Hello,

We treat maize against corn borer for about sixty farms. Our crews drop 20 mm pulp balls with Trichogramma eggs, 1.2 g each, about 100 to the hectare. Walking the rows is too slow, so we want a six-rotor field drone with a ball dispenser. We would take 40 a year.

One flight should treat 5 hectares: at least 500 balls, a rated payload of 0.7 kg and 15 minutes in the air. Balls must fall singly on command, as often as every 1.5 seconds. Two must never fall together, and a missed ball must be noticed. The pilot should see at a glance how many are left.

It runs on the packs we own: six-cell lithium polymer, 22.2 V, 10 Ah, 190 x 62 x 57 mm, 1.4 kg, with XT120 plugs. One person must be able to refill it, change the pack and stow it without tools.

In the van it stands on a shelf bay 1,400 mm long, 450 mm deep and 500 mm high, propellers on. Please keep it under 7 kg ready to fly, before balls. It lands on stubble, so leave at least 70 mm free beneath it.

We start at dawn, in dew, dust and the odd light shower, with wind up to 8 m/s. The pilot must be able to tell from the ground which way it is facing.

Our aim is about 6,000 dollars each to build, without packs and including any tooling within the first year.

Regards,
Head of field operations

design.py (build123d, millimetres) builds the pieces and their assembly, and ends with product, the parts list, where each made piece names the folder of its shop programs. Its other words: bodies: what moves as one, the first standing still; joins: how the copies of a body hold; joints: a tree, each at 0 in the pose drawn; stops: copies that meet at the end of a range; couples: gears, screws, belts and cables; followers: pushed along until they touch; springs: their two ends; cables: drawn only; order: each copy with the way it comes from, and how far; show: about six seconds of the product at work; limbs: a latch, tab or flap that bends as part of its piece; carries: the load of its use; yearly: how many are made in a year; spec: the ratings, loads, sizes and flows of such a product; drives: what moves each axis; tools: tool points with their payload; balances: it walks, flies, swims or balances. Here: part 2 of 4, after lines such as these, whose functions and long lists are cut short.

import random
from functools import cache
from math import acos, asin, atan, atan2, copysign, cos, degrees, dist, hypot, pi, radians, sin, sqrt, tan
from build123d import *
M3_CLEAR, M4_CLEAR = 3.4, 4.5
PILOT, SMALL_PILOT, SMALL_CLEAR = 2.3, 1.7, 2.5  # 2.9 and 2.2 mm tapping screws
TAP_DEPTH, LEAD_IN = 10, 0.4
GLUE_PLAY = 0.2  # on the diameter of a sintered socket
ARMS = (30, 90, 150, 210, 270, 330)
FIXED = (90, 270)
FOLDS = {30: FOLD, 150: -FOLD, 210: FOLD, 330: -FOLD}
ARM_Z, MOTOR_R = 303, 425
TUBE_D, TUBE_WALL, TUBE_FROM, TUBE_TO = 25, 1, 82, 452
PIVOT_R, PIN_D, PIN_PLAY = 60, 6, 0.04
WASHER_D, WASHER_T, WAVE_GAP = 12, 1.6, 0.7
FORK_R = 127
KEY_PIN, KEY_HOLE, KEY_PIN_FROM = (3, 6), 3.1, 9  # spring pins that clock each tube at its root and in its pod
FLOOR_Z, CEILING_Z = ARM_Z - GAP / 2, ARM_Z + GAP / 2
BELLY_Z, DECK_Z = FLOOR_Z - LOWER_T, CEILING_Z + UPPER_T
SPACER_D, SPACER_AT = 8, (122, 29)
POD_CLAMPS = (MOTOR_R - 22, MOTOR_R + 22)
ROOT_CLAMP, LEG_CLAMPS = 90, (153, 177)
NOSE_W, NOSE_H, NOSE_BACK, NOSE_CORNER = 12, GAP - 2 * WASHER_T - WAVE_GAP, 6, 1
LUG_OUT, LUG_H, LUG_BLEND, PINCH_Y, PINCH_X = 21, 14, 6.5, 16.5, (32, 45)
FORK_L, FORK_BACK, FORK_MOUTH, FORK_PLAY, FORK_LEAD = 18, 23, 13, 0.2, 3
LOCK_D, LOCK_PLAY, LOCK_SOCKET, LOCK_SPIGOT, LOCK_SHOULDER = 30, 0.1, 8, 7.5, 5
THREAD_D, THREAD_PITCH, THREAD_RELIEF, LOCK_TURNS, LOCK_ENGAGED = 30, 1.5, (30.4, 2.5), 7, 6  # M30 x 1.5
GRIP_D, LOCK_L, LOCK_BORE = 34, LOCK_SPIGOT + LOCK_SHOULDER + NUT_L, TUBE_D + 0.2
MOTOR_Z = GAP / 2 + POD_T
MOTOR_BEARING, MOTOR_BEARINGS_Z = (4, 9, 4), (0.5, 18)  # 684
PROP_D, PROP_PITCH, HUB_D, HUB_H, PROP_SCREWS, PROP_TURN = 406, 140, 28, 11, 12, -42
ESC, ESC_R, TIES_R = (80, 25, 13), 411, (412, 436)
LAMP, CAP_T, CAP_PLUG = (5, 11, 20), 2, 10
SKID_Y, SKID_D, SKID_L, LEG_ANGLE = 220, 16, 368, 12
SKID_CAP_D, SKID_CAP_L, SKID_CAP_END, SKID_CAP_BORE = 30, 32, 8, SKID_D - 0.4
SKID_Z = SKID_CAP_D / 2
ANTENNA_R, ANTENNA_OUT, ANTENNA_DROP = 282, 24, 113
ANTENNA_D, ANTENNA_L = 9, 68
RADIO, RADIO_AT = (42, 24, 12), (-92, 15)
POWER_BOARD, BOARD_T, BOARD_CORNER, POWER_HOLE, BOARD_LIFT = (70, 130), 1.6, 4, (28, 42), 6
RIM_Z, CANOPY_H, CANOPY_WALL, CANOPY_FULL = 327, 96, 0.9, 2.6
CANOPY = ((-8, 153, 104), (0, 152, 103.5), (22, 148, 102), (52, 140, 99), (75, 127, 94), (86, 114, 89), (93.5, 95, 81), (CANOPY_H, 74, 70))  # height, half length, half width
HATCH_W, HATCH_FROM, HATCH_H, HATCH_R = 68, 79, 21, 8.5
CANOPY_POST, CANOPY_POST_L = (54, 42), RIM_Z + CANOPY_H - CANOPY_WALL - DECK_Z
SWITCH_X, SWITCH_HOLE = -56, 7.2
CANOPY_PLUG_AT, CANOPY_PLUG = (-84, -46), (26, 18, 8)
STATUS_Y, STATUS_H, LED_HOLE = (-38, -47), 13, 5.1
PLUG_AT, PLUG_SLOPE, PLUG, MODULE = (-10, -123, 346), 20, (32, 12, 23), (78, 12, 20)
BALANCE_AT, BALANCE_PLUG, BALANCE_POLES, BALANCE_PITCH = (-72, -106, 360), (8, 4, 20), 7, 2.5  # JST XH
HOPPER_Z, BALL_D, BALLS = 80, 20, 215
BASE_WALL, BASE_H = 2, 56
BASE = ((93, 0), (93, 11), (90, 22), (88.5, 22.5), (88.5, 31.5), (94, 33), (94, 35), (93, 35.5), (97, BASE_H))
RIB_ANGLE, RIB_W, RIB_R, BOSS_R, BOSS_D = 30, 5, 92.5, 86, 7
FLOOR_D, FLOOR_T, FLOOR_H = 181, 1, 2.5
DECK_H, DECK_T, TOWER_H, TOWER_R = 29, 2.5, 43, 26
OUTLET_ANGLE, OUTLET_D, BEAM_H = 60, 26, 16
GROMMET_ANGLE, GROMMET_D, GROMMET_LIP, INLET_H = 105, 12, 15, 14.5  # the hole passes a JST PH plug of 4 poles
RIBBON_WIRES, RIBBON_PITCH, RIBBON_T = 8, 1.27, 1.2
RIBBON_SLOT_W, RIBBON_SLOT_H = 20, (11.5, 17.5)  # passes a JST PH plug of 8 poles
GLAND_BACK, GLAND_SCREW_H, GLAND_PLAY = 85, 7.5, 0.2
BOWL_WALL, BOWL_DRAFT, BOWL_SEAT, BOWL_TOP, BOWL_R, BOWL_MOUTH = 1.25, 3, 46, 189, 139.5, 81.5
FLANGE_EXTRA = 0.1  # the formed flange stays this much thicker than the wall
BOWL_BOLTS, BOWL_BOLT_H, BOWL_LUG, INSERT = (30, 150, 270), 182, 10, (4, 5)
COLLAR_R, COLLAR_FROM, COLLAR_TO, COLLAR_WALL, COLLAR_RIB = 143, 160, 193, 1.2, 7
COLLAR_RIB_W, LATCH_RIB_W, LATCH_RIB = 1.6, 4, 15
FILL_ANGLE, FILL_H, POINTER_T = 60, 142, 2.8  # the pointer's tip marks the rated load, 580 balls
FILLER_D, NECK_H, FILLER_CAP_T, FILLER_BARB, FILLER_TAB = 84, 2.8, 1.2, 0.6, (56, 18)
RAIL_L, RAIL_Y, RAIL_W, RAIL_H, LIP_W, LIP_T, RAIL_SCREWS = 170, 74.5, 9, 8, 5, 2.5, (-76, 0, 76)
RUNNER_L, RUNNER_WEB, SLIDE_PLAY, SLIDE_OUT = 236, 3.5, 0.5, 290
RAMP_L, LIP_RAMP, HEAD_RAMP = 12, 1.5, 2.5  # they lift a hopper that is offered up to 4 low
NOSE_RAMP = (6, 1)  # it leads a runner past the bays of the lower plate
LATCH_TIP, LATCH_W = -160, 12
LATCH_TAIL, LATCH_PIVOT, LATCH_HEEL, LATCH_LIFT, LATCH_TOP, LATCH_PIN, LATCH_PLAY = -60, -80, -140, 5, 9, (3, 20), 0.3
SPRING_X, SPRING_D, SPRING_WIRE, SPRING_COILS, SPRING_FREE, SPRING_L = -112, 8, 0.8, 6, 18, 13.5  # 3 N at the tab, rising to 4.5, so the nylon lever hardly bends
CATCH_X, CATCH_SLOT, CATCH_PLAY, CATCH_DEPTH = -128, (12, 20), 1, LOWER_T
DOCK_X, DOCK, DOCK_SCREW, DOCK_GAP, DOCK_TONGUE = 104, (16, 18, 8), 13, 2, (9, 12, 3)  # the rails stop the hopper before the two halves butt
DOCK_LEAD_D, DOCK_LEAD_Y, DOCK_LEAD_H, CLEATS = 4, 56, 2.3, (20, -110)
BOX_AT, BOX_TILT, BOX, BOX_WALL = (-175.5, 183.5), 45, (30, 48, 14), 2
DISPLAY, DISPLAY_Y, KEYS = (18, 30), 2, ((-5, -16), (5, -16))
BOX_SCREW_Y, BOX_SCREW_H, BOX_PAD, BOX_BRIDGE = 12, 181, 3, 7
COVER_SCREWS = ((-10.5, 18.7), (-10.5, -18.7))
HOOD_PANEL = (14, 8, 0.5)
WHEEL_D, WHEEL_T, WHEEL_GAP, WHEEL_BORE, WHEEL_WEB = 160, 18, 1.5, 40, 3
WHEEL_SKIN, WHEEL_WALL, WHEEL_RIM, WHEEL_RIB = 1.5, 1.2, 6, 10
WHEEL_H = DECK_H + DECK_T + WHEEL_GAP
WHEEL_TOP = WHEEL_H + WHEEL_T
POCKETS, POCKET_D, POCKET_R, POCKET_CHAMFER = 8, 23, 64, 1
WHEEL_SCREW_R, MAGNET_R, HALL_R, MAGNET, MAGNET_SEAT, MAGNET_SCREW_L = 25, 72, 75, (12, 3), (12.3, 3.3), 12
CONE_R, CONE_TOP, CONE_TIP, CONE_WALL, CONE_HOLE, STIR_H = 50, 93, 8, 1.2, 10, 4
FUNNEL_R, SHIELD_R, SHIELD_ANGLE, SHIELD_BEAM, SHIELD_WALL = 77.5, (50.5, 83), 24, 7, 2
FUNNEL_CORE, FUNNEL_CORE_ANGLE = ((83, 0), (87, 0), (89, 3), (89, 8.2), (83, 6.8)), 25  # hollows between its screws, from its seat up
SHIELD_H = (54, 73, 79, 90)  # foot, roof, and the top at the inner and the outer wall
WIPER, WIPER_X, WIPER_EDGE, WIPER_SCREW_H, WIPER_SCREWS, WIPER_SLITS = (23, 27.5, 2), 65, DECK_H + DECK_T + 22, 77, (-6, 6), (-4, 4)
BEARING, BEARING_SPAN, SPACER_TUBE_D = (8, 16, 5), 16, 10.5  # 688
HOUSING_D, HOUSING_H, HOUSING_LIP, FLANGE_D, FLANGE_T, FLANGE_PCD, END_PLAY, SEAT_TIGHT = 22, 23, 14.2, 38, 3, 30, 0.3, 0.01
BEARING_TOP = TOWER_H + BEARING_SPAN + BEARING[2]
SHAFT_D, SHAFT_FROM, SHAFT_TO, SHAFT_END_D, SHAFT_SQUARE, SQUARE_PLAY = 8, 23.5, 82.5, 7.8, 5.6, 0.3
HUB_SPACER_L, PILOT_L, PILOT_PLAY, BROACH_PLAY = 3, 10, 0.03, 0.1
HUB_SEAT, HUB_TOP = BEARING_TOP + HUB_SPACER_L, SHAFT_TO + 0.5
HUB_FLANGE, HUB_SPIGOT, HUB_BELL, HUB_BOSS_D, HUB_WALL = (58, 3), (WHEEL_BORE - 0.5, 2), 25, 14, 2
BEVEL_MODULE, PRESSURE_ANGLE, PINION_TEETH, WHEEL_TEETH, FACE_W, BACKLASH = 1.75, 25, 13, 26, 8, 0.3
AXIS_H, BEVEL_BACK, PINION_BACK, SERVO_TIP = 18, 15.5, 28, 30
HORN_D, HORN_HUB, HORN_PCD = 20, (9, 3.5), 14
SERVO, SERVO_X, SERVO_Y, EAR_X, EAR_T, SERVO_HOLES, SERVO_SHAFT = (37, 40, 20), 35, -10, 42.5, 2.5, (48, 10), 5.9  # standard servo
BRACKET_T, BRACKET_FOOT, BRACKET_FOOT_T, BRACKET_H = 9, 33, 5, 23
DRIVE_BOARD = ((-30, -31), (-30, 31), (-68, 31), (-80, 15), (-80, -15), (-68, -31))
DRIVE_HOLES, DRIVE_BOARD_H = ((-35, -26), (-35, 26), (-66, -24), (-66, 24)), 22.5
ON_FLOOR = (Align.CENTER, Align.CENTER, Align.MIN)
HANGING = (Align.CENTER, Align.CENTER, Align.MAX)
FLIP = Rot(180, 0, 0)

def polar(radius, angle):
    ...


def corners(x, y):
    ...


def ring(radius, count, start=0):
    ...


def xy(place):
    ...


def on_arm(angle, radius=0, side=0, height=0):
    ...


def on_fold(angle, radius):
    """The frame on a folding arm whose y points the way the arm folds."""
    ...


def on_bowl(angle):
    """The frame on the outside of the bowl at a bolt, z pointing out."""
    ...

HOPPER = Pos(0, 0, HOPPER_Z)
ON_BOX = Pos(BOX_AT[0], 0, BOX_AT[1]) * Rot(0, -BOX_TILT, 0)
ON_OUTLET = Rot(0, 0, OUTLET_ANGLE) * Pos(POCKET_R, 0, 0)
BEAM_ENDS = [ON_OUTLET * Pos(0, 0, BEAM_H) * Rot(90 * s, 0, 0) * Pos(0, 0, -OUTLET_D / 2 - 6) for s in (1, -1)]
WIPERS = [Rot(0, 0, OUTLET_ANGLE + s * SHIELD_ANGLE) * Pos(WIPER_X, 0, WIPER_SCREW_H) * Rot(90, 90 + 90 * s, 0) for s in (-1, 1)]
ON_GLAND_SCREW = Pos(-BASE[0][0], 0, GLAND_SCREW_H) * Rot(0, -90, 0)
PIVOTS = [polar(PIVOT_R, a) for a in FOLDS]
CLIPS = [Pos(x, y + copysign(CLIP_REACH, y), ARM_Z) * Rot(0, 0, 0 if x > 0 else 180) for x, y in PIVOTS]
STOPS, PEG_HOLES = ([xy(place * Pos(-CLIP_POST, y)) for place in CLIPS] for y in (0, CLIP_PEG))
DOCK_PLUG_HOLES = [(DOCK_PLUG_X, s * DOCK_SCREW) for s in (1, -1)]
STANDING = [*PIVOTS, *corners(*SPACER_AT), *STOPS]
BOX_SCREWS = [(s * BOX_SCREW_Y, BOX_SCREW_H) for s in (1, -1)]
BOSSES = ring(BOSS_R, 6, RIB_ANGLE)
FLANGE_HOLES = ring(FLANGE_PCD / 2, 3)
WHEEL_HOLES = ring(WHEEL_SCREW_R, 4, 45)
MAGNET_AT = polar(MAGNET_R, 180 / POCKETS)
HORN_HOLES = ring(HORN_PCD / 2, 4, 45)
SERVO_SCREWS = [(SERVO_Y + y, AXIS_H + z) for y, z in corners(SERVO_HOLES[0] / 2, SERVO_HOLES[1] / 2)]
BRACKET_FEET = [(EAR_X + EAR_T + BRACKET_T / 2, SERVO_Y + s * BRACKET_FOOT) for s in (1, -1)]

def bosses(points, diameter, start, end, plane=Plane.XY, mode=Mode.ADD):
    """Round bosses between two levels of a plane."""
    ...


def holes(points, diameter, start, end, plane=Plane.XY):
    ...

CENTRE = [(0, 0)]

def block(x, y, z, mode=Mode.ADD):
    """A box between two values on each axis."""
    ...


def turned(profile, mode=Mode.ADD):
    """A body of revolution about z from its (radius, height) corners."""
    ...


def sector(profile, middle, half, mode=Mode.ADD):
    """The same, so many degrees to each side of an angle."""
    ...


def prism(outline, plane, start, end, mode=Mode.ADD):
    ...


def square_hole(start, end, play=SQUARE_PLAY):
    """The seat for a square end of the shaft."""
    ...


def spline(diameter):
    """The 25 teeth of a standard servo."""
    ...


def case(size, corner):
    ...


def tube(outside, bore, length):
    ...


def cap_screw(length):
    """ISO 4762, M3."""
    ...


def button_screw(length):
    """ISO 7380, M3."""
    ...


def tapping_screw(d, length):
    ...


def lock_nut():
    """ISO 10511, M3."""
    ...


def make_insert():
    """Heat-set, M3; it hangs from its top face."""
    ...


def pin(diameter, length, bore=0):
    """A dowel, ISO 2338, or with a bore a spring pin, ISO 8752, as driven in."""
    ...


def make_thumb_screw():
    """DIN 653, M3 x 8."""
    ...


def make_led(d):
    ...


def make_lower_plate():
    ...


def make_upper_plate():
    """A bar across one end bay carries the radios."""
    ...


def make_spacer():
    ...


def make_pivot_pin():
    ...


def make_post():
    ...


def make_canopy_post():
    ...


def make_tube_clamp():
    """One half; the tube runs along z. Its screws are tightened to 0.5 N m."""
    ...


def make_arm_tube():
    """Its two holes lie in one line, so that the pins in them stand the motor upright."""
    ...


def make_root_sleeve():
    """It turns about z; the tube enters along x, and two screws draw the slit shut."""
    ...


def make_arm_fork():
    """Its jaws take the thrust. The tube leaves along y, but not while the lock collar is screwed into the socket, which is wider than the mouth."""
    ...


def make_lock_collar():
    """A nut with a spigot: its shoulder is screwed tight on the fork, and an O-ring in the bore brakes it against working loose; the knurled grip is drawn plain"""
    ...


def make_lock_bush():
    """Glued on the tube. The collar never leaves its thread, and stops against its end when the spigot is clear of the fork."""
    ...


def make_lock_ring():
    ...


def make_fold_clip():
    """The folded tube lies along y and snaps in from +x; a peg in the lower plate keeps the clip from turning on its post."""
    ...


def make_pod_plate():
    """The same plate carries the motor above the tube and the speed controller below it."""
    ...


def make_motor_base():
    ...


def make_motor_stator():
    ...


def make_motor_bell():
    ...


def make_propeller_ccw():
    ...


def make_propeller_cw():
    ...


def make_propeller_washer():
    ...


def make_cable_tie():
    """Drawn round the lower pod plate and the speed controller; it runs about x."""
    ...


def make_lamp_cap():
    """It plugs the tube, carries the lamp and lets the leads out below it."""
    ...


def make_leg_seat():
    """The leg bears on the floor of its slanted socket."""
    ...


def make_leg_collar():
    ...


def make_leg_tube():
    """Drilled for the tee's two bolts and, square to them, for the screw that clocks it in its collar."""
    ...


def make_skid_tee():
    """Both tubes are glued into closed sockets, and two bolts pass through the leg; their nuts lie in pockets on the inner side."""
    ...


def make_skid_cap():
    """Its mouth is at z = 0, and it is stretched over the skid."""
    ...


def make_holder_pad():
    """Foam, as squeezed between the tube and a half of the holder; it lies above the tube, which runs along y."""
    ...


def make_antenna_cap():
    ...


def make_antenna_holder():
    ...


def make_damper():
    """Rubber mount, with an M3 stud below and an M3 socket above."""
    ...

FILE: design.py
def canopy_rows(wall):
    """The canopy's rows, moved inward square to its skin."""
    rows = []
    for i, (z, length, width) in enumerate(CANOPY):
        below, above = CANOPY[max(i - 1, 0)], CANOPY[min(i + 1, len(CANOPY) - 1)]
        lean = atan2(below[1] + below[2] - above[1] - above[2], 2 * (above[0] - below[0])) if z < CANOPY_H else pi / 2
        rows.append((z - wall * sin(lean) * (i > 0), length - wall * cos(lean), width - wall * cos(lean)))
    return rows


@cache
def canopy_body(wall=0):
    with BuildPart(mode=Mode.PRIVATE) as body:
        for z, length, width in canopy_rows(wall):
            reach = [(abs(x) ** CANOPY_FULL + abs(y) ** CANOPY_FULL) ** (-1 / CANOPY_FULL) for x, y in ring(1, 24)]
            with BuildSketch(Plane.XY.offset(z)):
                with BuildLine():
                    Spline(*[(length * r * x, width * r * y) for r, (x, y) in zip(reach, ring(1, 24))], periodic=True)
                make_face()
        loft()
    return body.part


@cache
def status_place(y):
    """The frame on the inside of the canopy at a status lamp, z pointing out."""
    point, normal = min(canopy_body(CANOPY_WALL).find_intersection_points(Axis((0, y, STATUS_H), (-1, 0, 0))), key=lambda hit: hit[0].X)
    return Plane(point, z_dir=normal).location


def make_canopy():
    with BuildPart() as canopy:
        add(canopy_body())
        add(canopy_body(CANOPY_WALL), mode=Mode.SUBTRACT)
        split(bisect_by=Plane.XY)
        with BuildSketch(Plane.XY.offset(HATCH_H)):
            with Locations((0, HATCH_FROM + HATCH_W / 2), (0, -HATCH_FROM - HATCH_W / 2)):
                RectangleRounded(HATCH_W, HATCH_W, HATCH_R)
        extrude(amount=CANOPY_H, mode=Mode.SUBTRACT)
        holes(corners(*CANOPY_POST), M4_CLEAR, CANOPY_H - 10, CANOPY_H + 1)
        holes([(SWITCH_X, 0)], SWITCH_HOLE, CANOPY_H - 10, CANOPY_H + 1)
        for y in STATUS_Y:
            holes(CENTRE, LED_HOLE, -3, 4, Plane(status_place(y)))
    return canopy.part


def make_battery_plug():
    """A mated pair of XT120 plugs along x, with a cap over the solder cups."""
    length, thick, width = PLUG
    with BuildPart() as plug:
        Box(length - 6, thick, width)
        chamfer(plug.edges().filter_by(Axis.X).group_by(Axis.Z)[-1], 2.5)
        block((length / 2 - 3, length / 2 + 3), (1 - thick / 2, thick / 2 - 1), (1 - width / 2, width / 2 - 1))
        for x in (-8, -4, 4, 8):
            for s in (1, -1):
                block((x - 0.6, x + 0.6), (s * (thick / 2 - 0.6), s * thick), (-6, 6), Mode.SUBTRACT)
    return plug.part


def make_balance_plug():
    length, thick, width = BALANCE_PLUG
    with BuildPart() as plug:
        Box(length, thick, width - 1.6)
        block((length / 2 - 1.5, length / 2), (-thick / 2 - 0.8, thick / 2), (-width / 2, width / 2))
        for s in (1, -1):
            block((-length / 2, length / 2), (-thick / 2 - 0.8, 0), (s * 7, s * 8))
    return plug.part


def make_canopy_plug():
    """A mated pair of latching plugs along x; the socket half is taped to the deck."""
    length, width, high = CANOPY_PLUG
    with BuildPart() as plug:
        block((0, length / 2), (-width / 2, width / 2), (0, high))
        block((-length / 2, 0), (1 - width / 2, width / 2 - 1), (1, high - 1))
        block((-length / 4, 3), (-2.5, 2.5), (high - 1, high + 1.5))
    return plug.part


def make_power_module():
    with BuildPart() as module:
        Box(*MODULE)
        fillet(module.edges().filter_by(Axis.X), 4)
    return module.part


# ---------------------------------------------------------------- hopper
def make_rail():
    """It hangs from its top face, with the lip toward -y."""
    with BuildPart() as rail:
        block((-RAIL_L / 2, RAIL_L / 2), (-RAIL_W / 2, RAIL_W / 2), (-RAIL_H, 0))
        lip = [(-RAIL_L / 2, 0), (-RAIL_L / 2, -RAIL_W / 2), (3 - RAIL_L / 2, -RAIL_W / 2 - LIP_W)]
        prism(lip + [(-x, y) for x, y in reversed(lip)], Plane.XY, -RAIL_H, LIP_T - RAIL_H)
        for s in (1, -1):
            ramp = [(s * RAIL_L / 2, LIP_T - RAIL_H), (s * (RAIL_L / 2 - RAMP_L), LIP_T - RAIL_H), (s * RAIL_L / 2, LIP_T - RAIL_H - LIP_RAMP)]
            prism(ramp, Plane.XZ, RAIL_W / 2, RAIL_W / 2 + LIP_W, Mode.SUBTRACT)
        holes([(x, 0) for x in RAIL_SCREWS], PILOT, -RAIL_H, 0)
    return rail.part

def make_collar():
    under, belly, neck = COLLAR_TO - COLLAR_WALL, BELLY_Z - HOPPER_Z, FILLER_D / 2 + COLLAR_WALL
    rail_face, lip_top = RAIL_Y - RAIL_W / 2 - SLIDE_PLAY, belly - RAIL_H + LIP_T
    web = rail_face - LIP_W
    pivot, well = [(LATCH_PIVOT, COLLAR_TO + LATCH_LIFT)], COLLAR_TO + LATCH_LIFT - SPRING_L
    rib = [(neck - 1, under), (neck - 1, under - COLLAR_RIB), (BOWL_R - 10, under - COLLAR_RIB), (BOWL_R - 4, under)]
    bowl_inside = lambda h: (BOWL_R - (BOWL_TOP - h) * tan(radians(BOWL_DRAFT)) - BOWL_WALL / cos(radians(BOWL_DRAFT)), h)
    with BuildPart() as collar:
        with Locations((0, 0, COLLAR_FROM)):
            Cylinder(COLLAR_R, COLLAR_TO - COLLAR_FROM, align=ON_FLOOR)
        fillet(collar.edges().sort_by(Axis.Z)[-1], 1.5)
        holes(CENTRE, 2 * (COLLAR_R - COLLAR_WALL), COLLAR_FROM, under)
        for i in range(8):  # ribs, and a deeper one under the latch
            prism(rib, Plane.XZ.rotated((0, 0, 22.5 + 45 * i)), -COLLAR_RIB_W / 2, COLLAR_RIB_W / 2)
        prism([*rib[:2], (-LATCH_PIVOT, under - LATCH_RIB), *rib[2:]], Plane.XZ.rotated((0, 0, 180)), -LATCH_RIB_W / 2, LATCH_RIB_W / 2)
        bridge = (SPRING_X - COLLAR_RIB_W / 2, SPRING_X + COLLAR_RIB_W / 2)  # from the spring's well to the runners; a driver passes under it to the control box's screws
        block(bridge, (-web, web), (under - COLLAR_RIB, under))
        bosses(CENTRE, 2 * neck, under - COLLAR_RIB, COLLAR_TO + NECK_H)  # the filler's neck stands above water on the lid
        holes(CENTRE, FILLER_D, COLLAR_FROM, belly)
        pointer = [(-4, under), (-4, COLLAR_FROM), (-1.5, FILL_H), (1.5, FILL_H), (4, COLLAR_FROM), (4, under)]
        prism(pointer, Plane.YZ.rotated((0, 0, FILL_ANGLE)), COLLAR_R - 0.1 - POINTER_T, COLLAR_R - 0.1)
        for s in (1, -1):  # runners, ramped in front and with a stop at their rear ends
            block((-RUNNER_L / 2, RUNNER_L / 2), (s * (web - RUNNER_WEB), s * web), (COLLAR_TO, belly - SLIDE_PLAY))
            head = [(-RAIL_L / 2 - 6, web), (RUNNER_L / 2, web), (RUNNER_L / 2 - 10, rail_face), (-RAIL_L / 2 - 6, rail_face)]
            prism([(x, s * y) for x, y in head], Plane.XY, lip_top, belly - SLIDE_PLAY)
            ramp = [(RUNNER_L / 2 - 10 - RAMP_L, lip_top), (RUNNER_L / 2, lip_top), (RUNNER_L / 2, lip_top + HEAD_RAMP), (RUNNER_L / 2 - 10, lip_top + HEAD_RAMP)]
            prism(ramp, Plane.XZ, s * web, s * RAIL_Y, Mode.SUBTRACT)
            nose = [(RUNNER_L / 2 - x, belly - SLIDE_PLAY - z) for x, z in ((0, 0), (NOSE_RAMP[0], 0), (0, NOSE_RAMP[1]))]
            prism(nose, Plane.XZ, s * (web - RUNNER_WEB), s * RAIL_Y, Mode.SUBTRACT)
            block((-RAIL_L / 2 - 6, -RAIL_L / 2), (s * web, s * RAIL_Y), (COLLAR_TO, belly - SLIDE_PLAY))
        for x in CLEATS:  # the dock's lead is pushed into these
            block((x - 3, x + 3), (DOCK_LEAD_Y - DOCK_LEAD_D, web), (COLLAR_TO, COLLAR_TO + 5.5))
            holes([(DOCK_LEAD_Y, COLLAR_TO + DOCK_LEAD_H)], DOCK_LEAD_D, x - 3, x + 3, Plane.YZ)
            block((x - 3, x + 3), (DOCK_LEAD_Y - 1.6, DOCK_LEAD_Y + 1.6), (COLLAR_TO + DOCK_LEAD_H, belly), Mode.SUBTRACT)
        bosses(DOCK_PLUG_HOLES, BOSS_D, under - 7.5, under)
        holes(DOCK_PLUG_HOLES, PILOT, under - 7.5, COLLAR_TO)
        for s in (1, -1):  # lugs for the latch's pin, one of them blind
            lug = [(LATCH_PIVOT + x, COLLAR_TO + z) for x, z in ((-8, 0), (-3, LATCH_TOP), (3, LATCH_TOP), (8, 0))]
            prism(lug, Plane.XZ, s * (LATCH_W / 2 + LATCH_PLAY), s * (LATCH_PIN[1] / 2 + 1))
        holes(pivot, LATCH_PIN[0] + GLUE_PLAY / 2, -LATCH_PIN[1], LATCH_PIN[1] / 2, Plane.XZ)
        bosses([(SPRING_X, 0)], SPRING_D + 4, well - 1.5, under)
        holes([(SPRING_X, 0)], SPRING_D + 1, well, COLLAR_TO)
        for angle in BOWL_BOLTS:  # the bowl is screwed to these lugs from outside
            low, back = BOWL_BOLT_H - BOWL_LUG / 2, BOWL_R - BOWL_LUG
            sector([(back, under), (back, low - 2), (bowl_inside(low)[0] - 1.5, low - 2), bowl_inside(low), bowl_inside(under)], angle, degrees(BOWL_LUG / 2 / BOWL_R))
            holes(CENTRE, INSERT[0], -BOWL_WALL - INSERT[1] - 1.5, 0, Plane(on_bowl(angle)))
            holes(CENTRE, 7, 0, 6, Plane(on_bowl(angle)))
        block((-COLLAR_R - BOX_PAD, COLLAR_WALL - COLLAR_R - 0.2), (-BOX_SCREW_Y - 6, BOX_SCREW_Y + 6), (BOX_SCREW_H - 6, BOX_SCREW_H + 6))
        holes(BOX_SCREWS, M3_CLEAR, -COLLAR_R - BOX_PAD, -BOWL_R, Plane.YZ)
        holes(BOX_SCREWS, 6.5, -COLLAR_R, -BOWL_R, Plane.YZ)
    return collar.part


def make_filler_cap():
    """Its skirt sheds water over the filler's neck, and four fingers snap under it"""
    bore, seat, catch, wall = FILLER_D / 2, COLLAR_TO + NECK_H, COLLAR_TO - COLLAR_WALL - COLLAR_RIB, FILLER_CAP_T
    skirt, finger, barb = bore + COLLAR_WALL + 0.5, bore - 0.3, bore + FILLER_BARB
    with BuildPart() as cap:
        turned([(0, seat), (skirt, seat), (skirt, COLLAR_TO + 0.6), (skirt + wall, COLLAR_TO + 0.6), (skirt + wall, seat + wall), (0, seat + wall)])
        block((-FILLER_TAB[0], -bore), (-FILLER_TAB[1] / 2, FILLER_TAB[1] / 2), (seat, seat + wall))
        for angle in range(45, 360, 90):
            sector([(finger - wall, seat), (finger, seat), (finger, catch + 0.3), (barb, catch - FILLER_BARB), (barb, catch - 1.2), (finger - 0.3, catch - 3.5), (finger - wall, catch - 3.5)], angle, 7)
    return cap.part


def make_latch():
    """A lever on the collar. The spring holds its tail on the lid and its barb through the lower plate, and the hopper's pull draws the barb further in; a thumb on the tab brings its heel down on the lid."""
    catch, lift, top, tip = BELLY_Z - HOPPER_Z - COLLAR_TO + CATCH_DEPTH, LATCH_LIFT, LATCH_TOP, LATCH_TIP
    upper = [(LATCH_TAIL, 0), (LATCH_TAIL, top - 3), (LATCH_PIVOT + 3, top), (CATCH_X + 10.5, top), (CATCH_X + 1.5, catch), (CATCH_X, catch), (CATCH_X, top), (LATCH_HEEL + 3, top), (LATCH_HEEL + 1, top + 2)]
    tab = [(tip + 4.5, top + 2), (tip + 3, 14), (tip + 1, 16), (tip - 5, 16), (tip - 5, 13), (tip - 1, 11.5), (tip - 1, lift + 2.5)]
    lower = [(LATCH_HEEL - 3, lift + 0.6), (LATCH_HEEL, lift), (SPRING_X + SPRING_D, lift), (LATCH_PIVOT - 4, 1), (LATCH_TAIL - 6, 1), (LATCH_TAIL - 4, 0)]
    with BuildPart() as latch:
        prism(upper + tab + lower, Plane.XZ, -LATCH_W / 2, LATCH_W / 2)
        bosses([(SPRING_X, 0)], SPRING_D - 2 * SPRING_WIRE - 1, lift - 2.5, lift)
        holes([(LATCH_PIVOT, lift)], LATCH_PIN[0] + LATCH_PLAY, -LATCH_W, LATCH_W, Plane.XZ)
    return latch.part


def make_latch_spring():
    return tube(SPRING_D, SPRING_D - 2 * SPRING_WIRE, SPRING_L)


def dock_half():
    with BuildPart(mode=Mode.PRIVATE) as half:
        Box(*DOCK, align=ON_FLOOR)
        with BuildSketch():
            SlotOverall(2 * DOCK_SCREW + 8, 8, rotation=90)
        extrude(amount=2)
        holes([(0, -DOCK_SCREW), (0, DOCK_SCREW)], M3_CLEAR, 0, 2)
    return half.part


def dock_taper(start, end, mode):
    """A tapered box on the dock's axis, between two (x, width, height)."""
    sections = [Plane((x, 0, (BELLY_Z - HOPPER_Z - COLLAR_TO) / 2), x_dir=(0, 1, 0), z_dir=(1, 0, 0)) * Face(Wire.make_rect(width, high)) for x, width, high in (start, end)]
    loft(sections, ruled=True, mode=mode)


def make_dock_plug():
    face, (length, width, high) = DOCK[0] / 2, DOCK_TONGUE
    with BuildPart() as plug:
        add(dock_half())
        dock_taper((face, width, high), (face + length - 2, width, high), Mode.ADD)
        dock_taper((face + length - 2, width, high), (face + length, width - 3, high - 2), Mode.ADD)
    return plug.part


def make_dock_socket():
    face, (length, width, high) = -DOCK[0] / 2, DOCK_TONGUE
    with BuildPart() as socket:
        add(dock_half())
        dock_taper((face, width + 4, high + 2), (face + 2, width + 1.2, high + 1), Mode.SUBTRACT)
        dock_taper((face + 2, width + 1.2, high + 1), (face + length + 0.5, width + 1.2, high + 1), Mode.SUBTRACT)
    return socket.part


@cache
def bowl_profile(wall=0):
    """The room that the bowl's outside encloses, or with its wall the room inside; x is the radius, y the height."""
    slope, neck, knee = tan(radians(BOWL_DRAFT)), BASE_H - 0.5, 84
    points = [(92, BOWL_SEAT), (92 + (neck - BOWL_SEAT) * slope, neck), (BOWL_R - (BOWL_TOP - knee) * slope, knee), (BOWL_R + 20 * slope, BOWL_TOP + 20)]
    with BuildSketch(mode=Mode.PRIVATE) as profile:
        Polygon((-10, BOWL_SEAT), *points, (-10, BOWL_TOP + 20), align=None)
        for point, radius in zip(points, (4, 3, 70)):
            fillet(profile.vertices().sort_by_distance((*point, 0))[0], radius)
        if wall:
            offset(amount=-wall)
        split(bisect_by=Plane.YZ)
    return profile.sketch


def make_bowl():
    with BuildPart() as bowl:
        revolve(Plane.XZ * bowl_profile(), Axis.Z)
        revolve(Plane.XZ * bowl_profile(BOWL_WALL), Axis.Z, mode=Mode.SUBTRACT)
        split(bisect_by=Plane.XY.offset(BOWL_TOP), keep=Keep.BOTTOM)
        holes(CENTRE, 2 * BOWL_MOUTH, 0, BASE_H)
        holes(BOSSES, M3_CLEAR, 0, BOWL_SEAT + 2)
        for angle in BOWL_BOLTS:
            holes(CENTRE, M3_CLEAR, -4, 1, Plane(on_bowl(angle)))
    return bowl.part


def on_bowl_skin(height):
    """The frame on the outside of the bowl under the control box, z pointing out and x down."""
    skin = bowl_profile().edges().sort_by_distance((BOWL_R, height, 0))[0]
    point = min((skin @ (i / 200) for i in range(201)), key=lambda p: abs(p.Y - height))
    way = skin.tangent_at(point)
    return Rot(0, 0, 180) * Pos(point.X, 0, point.Y) * Rot(0, 90 + degrees(atan(way.X / way.Y)), 0)


def make_ribbon_clip():
    with BuildPart() as clip:
        Box(8, 20, 4, align=ON_FLOOR)
        chamfer(clip.edges().group_by(Axis.Z)[-1], 0.6)
        block((-4, 4), (-6, 6), (0.8, 2.8), Mode.SUBTRACT)
    return clip.part


def make_control_box():
    length, width, deep = BOX
    bridge = (-COLLAR_R - BOX_PAD - BOX_BRIDGE, -COLLAR_R - BOX_PAD)
    with BuildPart(mode=Mode.PRIVATE) as shell:
        Box(*BOX, align=HANGING)
        chamfer(shell.edges().filter_by(Axis.Z).group_by(Axis.X)[0], 3)
        block((BOX_WALL - length / 2, length / 2 - BOX_WALL), (4 - width / 2, width / 2 - 4), (-deep, -BOX_WALL), Mode.SUBTRACT)
        bosses(COVER_SCREWS, 5, -deep, -BOX_WALL)
        holes(COVER_SCREWS, SMALL_PILOT, -deep, 6 - deep)
        block((-DISPLAY[0] / 2, DISPLAY[0] / 2), (DISPLAY_Y - DISPLAY[1] / 2, DISPLAY_Y + DISPLAY[1] / 2), (-BOX_WALL, 0), Mode.SUBTRACT)
        holes(KEYS, 4.4, -BOX_WALL, 0)
    with BuildPart() as box:
        for s in (1, -1):
            cheek = [(-164, 190), (-150, 196), (-139, 192), (-139, 179), (-157, 166), (-172, 178)]
            prism(cheek, Plane.XZ, s * width / 2, s * (width / 2 + 2.5))
        block(bridge, (-width / 2, width / 2), (BOX_SCREW_H - 4, BOX_SCREW_H + 4))
        holes(CENTRE, 2 * COLLAR_R, 0, COLLAR_TO + 10)
        add(ON_BOX * shell.part)
        holes(BOX_SCREWS, PILOT, *bridge, Plane.YZ)
    return box.part


def make_display():
    """Liquid crystal display and two keys on one board, which lies against the inside of the box."""
    with BuildPart() as display:
        block((-7.5, 7.5), (-19.5, 19.5), (-2, 0))
        block((-11, 11), (-14, 16), (-2, 0))
        block((0.3 - DISPLAY[0] / 2, DISPLAY[0] / 2 - 0.3), (DISPLAY_Y + 0.3 - DISPLAY[1] / 2, DISPLAY_Y - 0.3 + DISPLAY[1] / 2), (0, BOX_WALL - 0.3))
        bosses(KEYS, 3.6, 0, BOX_WALL + 1.5)
    return display.part


def make_box_cover():
    """It closes the back of the box, and its hood takes the ribbon down to the bowl."""
    with BuildPart() as cover:
        with BuildSketch():
            RectangleRounded(BOX[0] - 1, BOX[1] - 1, 3)
        extrude(amount=-1.6)
        prism([(-13, -1), (-13, -17), (-5, -21), (5, -1)], Plane.XZ, -14, 14)
        prism([(-11.4, 0), (-11.4, -16), (-5.8, -18.8), (3.2, -0.8), (3.2, 0)], Plane.XZ, -12.4, 12.4, Mode.SUBTRACT)
        block((-11.4, -5.8), (-6, 6), (-22, -14), Mode.SUBTRACT)
        block((-13, HOOD_PANEL[2] - 13), (-HOOD_PANEL[0] / 2, HOOD_PANEL[0] / 2), (-7, -7 - HOOD_PANEL[1]), Mode.SUBTRACT)
        holes(COVER_SCREWS, SMALL_CLEAR, -2, 0)
    return cover.part


# ---------------------------------------------------------------- metering unit
def make_base():
    deck_top, floor_top, outlet = DECK_H + DECK_T, FLOOR_H + FLOOR_T, [xy(ON_OUTLET)]
    inside = [(BASE[-1][0] - BASE_WALL, BASE_H), (91, 35.5), (86.5, 33.5), (86.5, deck_top), (TOWER_R + 2, deck_top), (TOWER_R + 2, TOWER_H - 6), (FLANGE_D / 2 + 2.2, TOWER_H + 1.5),
              (FLANGE_D / 2 + 0.15, TOWER_H + 1.5), (FLANGE_D / 2 + 0.15, TOWER_H), (HOUSING_LIP / 2, TOWER_H), (HOUSING_LIP / 2, TOWER_H - 2.5), (FLANGE_D / 2, TOWER_H - 2.5),
              (TOWER_R, TOWER_H - 8), (TOWER_R, DECK_H), (86.5, DECK_H), (86.5, 21.5), (88, 21), (91, 10.5), (91, 0)]
    with BuildPart() as base:
        turned([*BASE, *inside])
        with PolarLocations(0, len(BOSSES), RIB_ANGLE):
            with Locations((RIB_R, 0, 11)):
                Box(RIB_R - BOSS_R - 1, RIB_W, 22, align=(Align.MAX, Align.CENTER, Align.MIN))
            with Locations((BOSS_R, 0, floor_top)):
                Box(6, 2, 7, align=(Align.MIN, Align.CENTER, Align.MIN))
            with Locations((92, 0, 0)):
                Box(5, 5, FLOOR_H, align=ON_FLOOR, mode=Mode.SUBTRACT)
        bosses(BOSSES, BOSS_D, floor_top, BOWL_SEAT - FLANGE_EXTRA)
        holes(BOSSES, PILOT, 0, BOWL_SEAT)
        bosses(FLANGE_HOLES, BOSS_D, TOWER_H - 7.5, TOWER_H)
        holes(FLANGE_HOLES, PILOT, DECK_H, TOWER_H)
        bosses(outlet, OUTLET_D + 4, floor_top + 0.3, DECK_H)
        for end in BEAM_ENDS:
            bosses(CENTRE, 7, 1, 6, Plane(end))
            holes(CENTRE, 3.3, 0, 8, Plane(end))
        holes(outlet, OUTLET_D, 0, deck_top)
        for points, height in ((BRACKET_FEET, BRACKET_H), (DRIVE_HOLES, DRIVE_BOARD_H)):
            bosses(points, BOSS_D, height, DECK_H)
            holes(points, PILOT, height, deck_top)
        grommet = Plane.YZ.rotated((0, 0, GROMMET_ANGLE))
        holes([(0, INLET_H)], GROMMET_LIP + 2, 84, 95, grommet)
        bosses([(0, INLET_H)], GROMMET_LIP + 4, 87, 93, grommet)
        holes([(0, INLET_H)], GROMMET_LIP + 1, 89.5, 95, grommet)
        holes([(0, INLET_H)], GROMMET_D, 84, 95, grommet)
        block((-95, -GLAND_BACK), (-RIBBON_SLOT_W / 2, RIBBON_SLOT_W / 2), RIBBON_SLOT_H, Mode.SUBTRACT)
        holes(CENTRE, SMALL_CLEAR, -BASE_WALL - 1, 1, Plane(ON_GLAND_SCREW))
    return base.part


def make_grommet():
    """It is slit, and goes round its lead once the plug is through the wall."""
    with BuildPart() as grommet:
        turned([(2, -1.5), (GROMMET_LIP / 2, -1.5), (GROMMET_LIP / 2, 0), (GROMMET_D / 2, 0), (GROMMET_D / 2, 2.5), (GROMMET_LIP / 2, 2.5), (GROMMET_LIP / 2, 4), (2, 4)])
        block((0, GROMMET_LIP), (-0.1, 0.1), (-1.5, 4), Mode.SUBTRACT)
    return grommet.part


def make_ribbon_gland():
    """From inside, it fills the slot that the ribbon's plug has passed, flush with the wall, and nips the ribbon against the slot's top."""
    low, high, half = RIBBON_SLOT_H[0] + GLAND_PLAY, RIBBON_SLOT_H[1] - GLAND_PLAY, RIBBON_SLOT_W / 2 - GLAND_PLAY
    foot, inside, notch = FLOOR_H + FLOOR_T + 0.8, BASE[0][0] - BASE_WALL, RIBBON_WIRES * RIBBON_PITCH / 2 + GLAND_PLAY
    with BuildPart() as gland:
        block((-95, -GLAND_BACK), (-half, half), (foot, high))
        turned([(0, 0), (inside, 0), (inside, 10.5), (inside - 0.5, low), (BASE[1][0] - 0.2, low), BASE[2], (0, BASE[2][1])], Mode.INTERSECT)
        block((-95, -GLAND_BACK), (-notch, notch), (RIBBON_SLOT_H[1] - RIBBON_T, high), Mode.SUBTRACT)
        holes(CENTRE, SMALL_PILOT, -10, 0, Plane(ON_GLAND_SCREW))
    return gland.part


def make_floor():
    with BuildPart() as floor:
        Cylinder(FLOOR_D / 2, FLOOR_T, align=ON_FLOOR)
        holes(BOSSES, M3_CLEAR, 0, FLOOR_T)
        holes([xy(ON_OUTLET)], OUTLET_D + 1, 0, FLOOR_T)
    return floor.part


def make_funnel():
    """It clamps the bowl to the base and leads the balls onto the pockets. Its shield is a tunnel over the outlet, high enough for a ball that rides on the wheel."""
    seat, lip, (foot, roof, low, high), (inner, outer), wall = BOWL_SEAT + BOWL_WALL, WHEEL_TOP + WHEEL_GAP, SHIELD_H, SHIELD_R, SHIELD_WALL
    with BuildPart() as funnel:
        sector([(inner, foot), (inner + wall, foot), (inner + wall, roof), (outer - wall, roof), (outer - wall, foot), (outer, foot), (outer, high), (inner, low)], OUTLET_ANGLE, SHIELD_ANGLE)
        sector([(inner + wall, roof), (outer - wall, roof), (outer - wall, high - 1.4 * wall), (inner + wall, low - 0.7 * wall)], OUTLET_ANGLE, SHIELD_ANGLE - SHIELD_BEAM, Mode.SUBTRACT)
        turned([(BOWL_MOUTH, seat), (88, seat), (90.4, seat + 2.7), (90.8, BASE_H + 1), (FUNNEL_R, lip + 1.2), (FUNNEL_R, lip), (BOWL_MOUTH, lip)])
        for angle in range(0, 360, 360 // len(BOSSES)):
            sector([(r, seat + h) for r, h in FUNNEL_CORE], angle, FUNNEL_CORE_ANGLE, Mode.SUBTRACT)
        holes(BOSSES, M3_CLEAR, 0, roof)
        holes(BOSSES, 6.2, WHEEL_TOP, roof)
        for place in WIPERS:
            holes([(x, 0) for x in WIPER_SCREWS], SMALL_PILOT, -5.5, 0, Plane(place))
    return funnel.part


def make_wiper():
    """Three rubber fingers hang in each mouth of the shield: they sweep loose balls off the wheel, and bend away from one that is caught in a pocket."""
    width, length, thick = WIPER
    edge = WIPER_EDGE - WIPER_SCREW_H
    with BuildPart() as wiper:
        block((-width / 2, width / 2), (edge, edge + length), (0, thick))
        for x in WIPER_SLITS:
            block((x - 0.4, x + 0.4), (edge, SHIELD_H[1] - WIPER_SCREW_H - 2), (0, thick), Mode.SUBTRACT)
        holes([(x, 0) for x in WIPER_SCREWS], SMALL_CLEAR, 0, thick)
    return wiper.part


def make_metering_wheel():
    """A ribbed skin, from which the pockets hang as tubes."""
    pockets, rim, land, under = ring(POCKET_R, POCKETS), WHEEL_D / 2 - WHEEL_WALL, HUB_FLANGE[0] / 2 + 1, WHEEL_T - WHEEL_SKIN
    rib = [(WHEEL_BORE / 2 + 1, under), (land, WHEEL_T - WHEEL_RIB), (rim + WHEEL_WALL / 2, WHEEL_T - WHEEL_RIM + 1), (rim + WHEEL_WALL / 2, under)]
    with BuildPart() as wheel:
        bosses(CENTRE, WHEEL_D, WHEEL_T - WHEEL_RIM, WHEEL_T)
        holes(CENTRE, 2 * rim, 0, under)
        bosses(CENTRE, 2 * land, WHEEL_T - WHEEL_WEB, under)
        bosses(pockets, POCKET_D + 2 * WHEEL_WALL, 0, under)
        bosses([MAGNET_AT], BOSS_D, 0, under)
        bosses([MAGNET_AT], MAGNET_SEAT[0] + 2 * WHEEL_WALL, 0, MAGNET_SEAT[1] + WHEEL_WEB)
        for i in range(POCKETS):
            prism(rib, Plane.XZ.rotated((0, 0, 360 * (i + 0.5) / POCKETS)), -WHEEL_WALL / 2, WHEEL_WALL / 2)
        holes(pockets, POCKET_D, 0, WHEEL_T)
        chamfer(wheel.faces().sort_by(Axis.Z)[-1].inner_wires().edges(), POCKET_CHAMFER)
        holes(CENTRE, WHEEL_BORE, 0, WHEEL_T)
        holes(WHEEL_HOLES, M3_CLEAR, 0, WHEEL_T)
        holes([MAGNET_AT], MAGNET_SEAT[0], 0, MAGNET_SEAT[1])
        holes([MAGNET_AT], PILOT, 0, MAGNET_SCREW_L + 2)
    return wheel.part


def make_index_magnet():
    """Its countersunk face is z = 0."""
    with BuildPart() as magnet:
        turned([(3.2, 0), (MAGNET[0] / 2, 0), (MAGNET[0] / 2, MAGNET[1]), (1.7, MAGNET[1]), (1.7, 1.5)])
    return magnet.part


def make_magnet_screw():
    with BuildPart() as screw:
        turned([(0, -MAGNET_SCREW_L), (0.3, -MAGNET_SCREW_L), (1.5, 2.4 - MAGNET_SCREW_L), (1.5, -1.5), (3, 0), (0, 0)])
    return screw.part


def hub_profile():
    """The outside from the spigot up, and the inside from the pilot bore down."""
    spigot, flange, bell, boss = HUB_SPIGOT[0] / 2, HUB_FLANGE[0] / 2, HUB_BELL / 2, HUB_BOSS_D / 2
    foot, deck, crown = WHEEL_TOP - HUB_SPIGOT[1], WHEEL_TOP + HUB_FLANGE[1], HUB_SEAT + HUB_FLANGE[1]
    outside = [(spigot - LEAD_IN, foot), (spigot, foot + LEAD_IN), (spigot, WHEEL_TOP), (flange, WHEEL_TOP), (flange, deck), (bell + HUB_WALL, deck), (bell + HUB_WALL, crown), (boss, crown),
               (boss, HUB_TOP - LEAD_IN), (boss - LEAD_IN, HUB_TOP)]
    return outside, [(SHAFT_D / 2, HUB_SEAT + 0.3), (SHAFT_D / 2 + 0.3, HUB_SEAT), (bell, HUB_SEAT), (bell, foot)]


def make_wheel_hub():
    """A bell over the bearing housing. Its reamed pilot and its seat, turned in one chucking with the flange, hold the wheel square; the square above them drives it."""
    outside, inside = hub_profile()
    pilot_end = HUB_SEAT + PILOT_L
    with BuildPart() as hub:
        turned([*outside, (0, HUB_TOP), (0, pilot_end + 0.5), (SHAFT_END_D / 2, pilot_end + 0.5), (SHAFT_END_D / 2, pilot_end), (SHAFT_D / 2, pilot_end), *inside])
        square_hole(pilot_end, HUB_TOP, BROACH_PLAY)
        holes(WHEEL_HOLES, M3_CLEAR, 0, HUB_TOP)
    return hub.part


def make_cone():
    """It covers the hub and sheds the balls onto the pockets; three ribs stir them, too high up to pinch one against the shield."""
    skirt, seat = WHEEL_TOP + 0.4, WHEEL_TOP + HUB_FLANGE[1]
    outside = [(CONE_HOLE / 2, CONE_TOP), (CONE_TIP, CONE_TOP), (CONE_R, skirt + 1), (CONE_R, skirt)]
    with BuildPart() as cone:
        bosses(WHEEL_HOLES, BOSS_D, seat, CONE_TOP)
        turned([*outside, (CONE_HOLE / 2, skirt)], Mode.INTERSECT)
        turned([*outside, (CONE_R - CONE_WALL, skirt), (CONE_TIP, CONE_TOP - 1.5 * CONE_WALL), (CONE_HOLE / 2, CONE_TOP - 1.5 * CONE_WALL)])
        holes(WHEEL_HOLES, PILOT, seat, seat + 9)
        for angle in (0, 120, 240):
            rib = [(13, CONE_TOP - 6), (16, CONE_TOP - 8 + STIR_H), (26, CONE_TOP - 17.5 + STIR_H), (30, CONE_TOP - 22.5)]
            prism(rib, Plane.XZ.rotated((0, 0, angle)), -1.5, 1.5)
    return cone.part


def housing_profile():
    bore, depth = (BEARING[1] - SEAT_TIGHT) / 2, BEARING_SPAN + BEARING[2] + END_PLAY
    outside = [(FLANGE_D / 2 - 0.4, 0), (FLANGE_D / 2, 0.4), (FLANGE_D / 2, FLANGE_T), (HOUSING_D / 2, FLANGE_T), (HOUSING_D / 2, HOUSING_H - 0.5), (HOUSING_D / 2 - 0.5, HOUSING_H)]
    return outside, [(HOUSING_LIP / 2, HOUSING_H), (HOUSING_LIP / 2, depth), (bore, depth), (bore, 0.4), (bore + 0.4, 0)]


def make_bearing_housing():
    """Both bearings lie in one bore, between its lip and the base."""
    outside, inside = housing_profile()
    with BuildPart() as housing:
        turned(outside + inside)
        holes(FLANGE_HOLES, M3_CLEAR, 0, FLANGE_T)
    return housing.part


def make_bearing_spacer():
    return tube(SPACER_TUBE_D, SHAFT_D + 0.1, BEARING_SPAN - BEARING[2])


def make_hub_spacer():
    return tube(SPACER_TUBE_D, SHAFT_D + 0.1, HUB_SPACER_L)


SHAFT_SQUARES = ((SHAFT_FROM, AXIS_H + BEVEL_BACK - 1), (HUB_SEAT + PILOT_L - 0.5, SHAFT_TO))


def shaft_profile():
    end, shoulder, pilot, square = SHAFT_END_D / 2, AXIS_H + BEVEL_BACK, (SHAFT_D - PILOT_PLAY) / 2, SHAFT_SQUARES[1][0]
    return [(end - 0.4, SHAFT_FROM), (end, SHAFT_FROM + 0.4), (end, shoulder), (SPACER_TUBE_D / 2, shoulder), (SPACER_TUBE_D / 2, TOWER_H), (SHAFT_D / 2, TOWER_H),
            (SHAFT_D / 2, BEARING_TOP), (pilot, BEARING_TOP + 0.5), (pilot, square - 1), (end, square - 0.5), (end, SHAFT_TO - 0.4), (end - 0.4, SHAFT_TO)]


def make_shaft():
    with BuildPart() as shaft:
        turned([(0, SHAFT_FROM), *shaft_profile(), (0, SHAFT_TO)])
        for span in SHAFT_SQUARES:
            with PolarLocations(0, 4):
                block((SHAFT_SQUARE / 2, SHAFT_D), (-SHAFT_D, SHAFT_D), span, Mode.SUBTRACT)
        for start, way in ((SHAFT_FROM, 1), (SHAFT_TO, -1)):
            depths = [(0, 0), (1.5, 0), (1.5, TAP_DEPTH), (1.25, TAP_DEPTH), (1.25, TAP_DEPTH + 2), (0, TAP_DEPTH + 2.75)]
            turned([(r, start + way * depth) for r, depth in depths], Mode.SUBTRACT)
    return shaft.part

def bevel_gear(teeth, mate, back, hub, phase):
    """Straight bevel teeth; the cones' apex is the origin, and the back lies up z."""
    cone, pressure = atan(teeth / mate), radians(PRESSURE_ANGLE)
    pitch = BEVEL_MODULE * teeth / 2
    length, virtual = pitch / sin(cone), pitch / cos(cone)
    toe = 1 - FACE_W / length
    involute = lambda a: tan(a) - a

    def on_heel(rise, across=0):
        return Vector(pitch + rise * cos(cone), across, length * cos(cone) - rise * sin(cone))

    def flank(rise, side):
        radius = virtual + rise
        half = (pi * BEVEL_MODULE - BACKLASH) / (4 * virtual) + involute(pressure) - involute(acos(min(virtual * cos(pressure) / radius, 1)))
        return on_heel(radius * cos(half) - virtual, side * radius * sin(half))

    def tooth_section(size):
        left, right = ([flank(BEVEL_MODULE * rise, side) * size for rise in (-1.5, -0.5, 0.25, 0.95)] for side in (1, -1))
        edges = [edge for side in (left, right) for edge in (Edge.make_line(*side[:2]), Edge.make_three_point_arc(*side[1:]))]
        return Wire([*edges, Edge.make_line(left[0], right[0]), Edge.make_line(left[-1], right[-1])])

    root, rim = on_heel(-1.25 * BEVEL_MODULE), on_heel(-2.2 * BEVEL_MODULE)
    with BuildPart(mode=Mode.PRIVATE) as gear:
        turned([(0, root.Z * toe), (root.X * toe, root.Z * toe), (root.X, root.Z), (rim.X, rim.Z), (hub / 2, rim.Z), (hub / 2, back), (0, back)])
        with PolarLocations(0, teeth, phase):
            add(Solid.make_loft([tooth_section(0.995), tooth_section(toe + 0.005)], ruled=True))
    return gear.part


def make_bevel_wheel():
    shaft_end = SHAFT_FROM - AXIS_H
    with BuildPart() as wheel:
        add(bevel_gear(WHEEL_TEETH, PINION_TEETH, BEVEL_BACK, 16, 180 / WHEEL_TEETH))
        bosses(CENTRE, 15, shaft_end - 3, BEVEL_BACK)
        square_hole(shaft_end - 0.5, BEVEL_BACK)
        holes(CENTRE, SHAFT_D + 0.5, BEVEL_BACK - 1.5, BEVEL_BACK)
        holes(CENTRE, M3_CLEAR, 0, BEVEL_BACK)
    return wheel.part


def make_bevel_pinion():
    """Screwed to the servo's horn; the horn's own screw is reached through its bore."""
    with BuildPart() as pinion:
        add(bevel_gear(PINION_TEETH, WHEEL_TEETH, PINION_BACK, HORN_D, 180))
        holes(CENTRE, 6.4, 0, PINION_BACK)
        holes(HORN_HOLES, SMALL_PILOT, PINION_BACK - 5.5, PINION_BACK)
    return pinion.part


def make_servo_horn():
    hub_end = SERVO_TIP + HORN_HUB[1]
    with BuildPart() as horn:
        bosses(CENTRE, HORN_D, PINION_BACK, SERVO_TIP)
        bosses(CENTRE, HORN_HUB[0], SERVO_TIP, hub_end)
        prism(spline(SERVO_SHAFT + 0.04), Plane.XY, SERVO_TIP, hub_end, Mode.SUBTRACT)
        holes(CENTRE, 3.2, PINION_BACK, SERVO_TIP)
        holes(HORN_HOLES, SMALL_CLEAR, PINION_BACK, SERVO_TIP)
    return horn.part


def make_servo_case():
    """The output lies on the x axis."""
    deep, length, width = SERVO
    with BuildPart() as servo:
        block((SERVO_X, SERVO_X + deep), (SERVO_Y - length / 2, SERVO_Y + length / 2), (-width / 2, width / 2))
        fillet(servo.edges().filter_by(Axis.X), 1.5)
        block((EAR_X, EAR_X + EAR_T), (SERVO_Y - 27.5, SERVO_Y + 27.5), (-9, 9))
        bosses(CENTRE, 13, SERVO_X - 1, SERVO_X, Plane.YZ)
        holes([(y, z - AXIS_H) for y, z in SERVO_SCREWS], M3_CLEAR, EAR_X, EAR_X + EAR_T, Plane.YZ)
        holes(CENTRE, SERVO_SHAFT + 0.1, SERVO_X - 1, SERVO_X + 8, Plane.YZ)
    return servo.part


def make_servo_output():
    with BuildPart() as output:
        prism(spline(SERVO_SHAFT), Plane.XY, SERVO_TIP, SERVO_X - 1)
        bosses(CENTRE, SERVO_SHAFT, SERVO_X - 1, SERVO_X + 8)
        holes(CENTRE, 3, SERVO_TIP, SERVO_TIP + 7)
    return output.part


def make_servo_bracket():
    face, low = EAR_X + EAR_T, FLOOR_H + FLOOR_T + 0.8
    span, window = (face, face + BRACKET_T), SERVO[1] / 2 + 0.3
    with BuildPart() as bracket:
        block(span, (SERVO_Y - 28.5, SERVO_Y + 28.5), (low, DECK_H - 1))
        block(span, (SERVO_Y - BRACKET_FOOT - 4.5, SERVO_Y + BRACKET_FOOT + 4.5), (BRACKET_H - BRACKET_FOOT_T, BRACKET_H))
        block(span, (SERVO_Y - window, SERVO_Y + window), (AXIS_H - SERVO[2] / 2 - 0.3, DECK_H), Mode.SUBTRACT)
        holes(SERVO_SCREWS, PILOT, *span, Plane.YZ)
        holes(BRACKET_FEET, M3_CLEAR, 0, DECK_H)
    return bracket.part


def make_dispenser_board():
    """Its parts face the floor, so its y is the hopper's -y."""
    with BuildPart() as board:
        prism(DRIVE_BOARD, Plane.XY, 0, BOARD_T)
        holes(DRIVE_HOLES, 3.2, 0, BOARD_T)
    return board.part


def ball_centres():
    """The balls as poured: each comes to rest on the bowl, the funnel, the cone or on other balls."""
    radius, pour, balls = BALL_D / 2, random.Random(3), []
    lines = [((0, CONE_TOP + STIR_H), (CONE_TIP + 3, CONE_TOP + STIR_H)), ((CONE_TIP + 3, CONE_TOP + STIR_H), (CONE_R, WHEEL_TOP + STIR_H + 3)), ((CONE_R, WHEEL_TOP + 0.5), (FUNNEL_R, WHEEL_TOP + 0.5)),
             ((FUNNEL_R, WHEEL_TOP + WHEEL_GAP + 1.2), (90.8, BASE_H + 1))]
    edges = [Edge.make_line(a, b) for a, b in lines] + [e for e in bowl_profile(BOWL_WALL).edges() if e.bounding_box().min.X > BOSS_R]
    bed = [tuple(edge @ (i / 100))[:2] for edge in edges for i in range(101)]
    rest = {r: max(h + sqrt(radius**2 - (x - r) ** 2) for x, h in bed if abs(x - r) < radius) for r in range(127)}
    for _ in range(BALLS):
        spots = []
        for _ in range(120):
            r, angle = int(127 * sqrt(pour.random())), pour.uniform(0, 360)
            x, y = polar(r, angle)
            over_shield = SHIELD_R[0] - radius < r < SHIELD_R[1] + radius and -radius - 5 < radians(angle - OUTLET_ANGLE + SHIELD_ANGLE) * r < radians(2 * SHIELD_ANGLE) * r + radius + WIPER[1]
            below = [z + sqrt((BALL_D + 0.05) ** 2 - gap**2) for bx, by, z in balls if (gap := hypot(x - bx, y - by)) < BALL_D]
            spots.append((x, y, max(rest[r], over_shield * (SHIELD_H[3] + radius), *below)))
        balls.append(min(spots, key=lambda p: p[2] + 0.08 * p[0] + 0.1 * abs(p[0] * 0.7 - p[1] * 0.7)))
    return balls


def make_balls():
    return Compound([Solid.make_sphere(BALL_D / 2).moved(Location(centre)) for centre in ball_centres()])


# ---------------------------------------------------------------- assembly
ALONG_X = Rot(0, 90, 0)  # a piece's z along the arm
ACROSS = Plane.YZ.location  # the same, with its y up
CLAMP_PLACES = [(a, r) for a in ARMS for r in POD_CLAMPS] + [(a, r) for a in FIXED for r in (ROOT_CLAMP, *LEG_CLAMPS)]
SLEEVES = [on_arm(a, PIVOT_R) for a in FOLDS]
LOCKS = [on_arm(a, FORK_R + FORK_L / 2 - LOCK_SPIGOT) * ALONG_X for a in FOLDS]
MOTORS = [on_arm(a, MOTOR_R, 0, MOTOR_Z) for a in ARMS]
ROTORS = [Pos(*polar(MOTOR_R, a), ARM_Z + MOTOR_Z) * Rot(0, 0, PROP_TURN) for a in ARMS]
LAMPS = [on_arm(a, TUBE_TO + CAP_T, 0, LAMP[2] / 2) * ALONG_X for a in ARMS]
ANTENNAS = [Pos(*polar(ANTENNA_R, a), ARM_Z) for a in FIXED]
SKID_ENDS = {s: [Pos(s * (SKID_L / 2 + SKID_CAP_END - SKID_CAP_L), y, SKID_Z) * Rot(0, 90 * s, 0) for y in (SKID_Y, -SKID_Y)] for s in (1, -1)}
SERVO_AXIS = HOPPER * Pos(0, 0, AXIS_H) * ALONG_X
ON_MAGNET = HOPPER * Pos(*MAGNET_AT, WHEEL_H + MAGNET_SEAT[1] - MAGNET[1])
KEY_PINS = [on_arm(a, r, 0, KEY_PIN_FROM) for a in ARMS for r in (ROOT_CLAMP, POD_CLAMPS[0])]
ON_COVER = HOPPER * ON_BOX * Pos(0, 0, -BOX[2])
ON_GROMMET = HOPPER * Rot(0, 0, GROMMET_ANGLE) * Pos(87, 0, INLET_H) * ALONG_X
POWER_Z, LID_Z, ROOF_Z = FLOOR_Z + BOARD_LIFT, HOPPER_Z + COLLAR_TO, RIM_Z + CANOPY_H

if __name__ == "__main__":
    lower_plate, upper_plate, pod_plate, clamp = make_lower_plate(), make_upper_plate(), make_pod_plate(), make_tube_clamp()
    spacer, pivot_pin, post, canopy_post = make_spacer(), make_pivot_pin(), make_post(), make_canopy_post()
    sleeve, fork, lock_collar, lock_bush, lock_ring, rail = make_root_sleeve(), make_arm_fork(), make_lock_collar(), make_lock_bush(), make_lock_ring(), make_rail()
    arm_tube, leg_tube, key_pin, clip = make_arm_tube(), make_leg_tube(), pin(*KEY_PIN, 1.8), make_fold_clip()
    skid_tube = tube(SKID_D, SKID_D - 2 * TUBE_WALL, SKID_L)
    motor_base, stator, bell = make_motor_base(), make_motor_stator(), make_motor_bell()
    motor_bearing = tube(MOTOR_BEARING[1], MOTOR_BEARING[0] + 0.04, MOTOR_BEARING[2])
    propeller_ccw, propeller_cw, propeller_washer = make_propeller_ccw(), make_propeller_cw(), make_propeller_washer()
    esc, tie, lamp_cap, lamp = case(ESC, 2.5), make_cable_tie(), make_lamp_cap(), case(LAMP[::-1], 2)
    leg_seat, leg_collar, tee, skid_cap = make_leg_seat(), make_leg_collar(), make_skid_tee(), make_skid_cap()
    holder, antenna_cap, holder_pad, antenna = make_antenna_holder(), make_antenna_cap(), make_holder_pad(), tube(ANTENNA_D, 2, ANTENNA_L)
    damper, radio, status_lamp, beam_end, thumb_screw = make_damper(), case(RADIO, 1.5), make_led(5), make_led(3), make_thumb_screw()
    inner_ring, outer_ring, wiper = tube(10.6, BEARING[0], BEARING[2]), tube(BEARING[1], 11, BEARING[2]), make_wiper()
    nylon_washer, wave_washer, board_spacer = tube(WASHER_D, 6.4, WASHER_T), tube(WASHER_D, 6.4, 0.5), tube(6, 3.2, BOARD_LIFT)
    m3x6, m3x8, m3x10, m3x16, m3x18 = (button_screw(length) for length in (6, 8, 10, 16, 18))
    cap_m3x12, cap_m3x14, cap_m3x16, cap_m3x35, cap_m3x45, cap_m3x60 = (cap_screw(length) for length in (12, 14, 16, 35, 45, 60))
    tapping, long_tapping, small_tapping = tapping_screw(2.9, 9.5), tapping_screw(2.9, 13), tapping_screw(2.2, 6.5)
    nut, insert = lock_nut(), make_insert()

    assembly = Compound(children=[
        Pos(0, 0, BELLY_Z) * lower_plate,  # Lower plate
        Pos(0, 0, CEILING_Z) * upper_plate,  # Upper plate
        *[Pos(*at, FLOOR_Z) * spacer for at in corners(*SPACER_AT)],  # Frame spacer
        *[Pos(*at, FLOOR_Z) * spacer for at in STOPS],  # Fold stop
        *[place * clip for place in CLIPS],  # Fold clip
        *[Pos(*at, FLOOR_Z) * pivot_pin for at in PIVOTS],  # Pivot pin
        *[Pos(*at, BELLY_Z) * FLIP * m3x10 for at in STANDING],  # Frame screw, thread lock
        *[Pos(*at, DECK_Z) * m3x10 for at in STANDING],  # Frame screw, thread lock
        *[Pos(*at, z) * nylon_washer for z in (FLOOR_Z, FLOOR_Z + WASHER_T + NOSE_H) for at in PIVOTS],  # Thrust washer
        *[Pos(*at, CEILING_Z - (WAVE_GAP + 0.5) / 2) * wave_washer for at in PIVOTS],  # Wave washer
        *[place * sleeve for place in SLEEVES],  # Root sleeve
        *[place * Pos(x, -PINCH_Y, LUG_H / 2) * cap_m3x14 for place in SLEEVES for x in PINCH_X],  # Sleeve screw, thread lock
        *[on_fold(a, FORK_R) * fork for a in FOLDS],  # Arm fork
        *[place * lock_collar for place in LOCKS],  # Lock collar
        *[place * Pos(0, 0, LOCK_L - LOCK_ENGAGED) * lock_bush for place in LOCKS],  # Lock bush
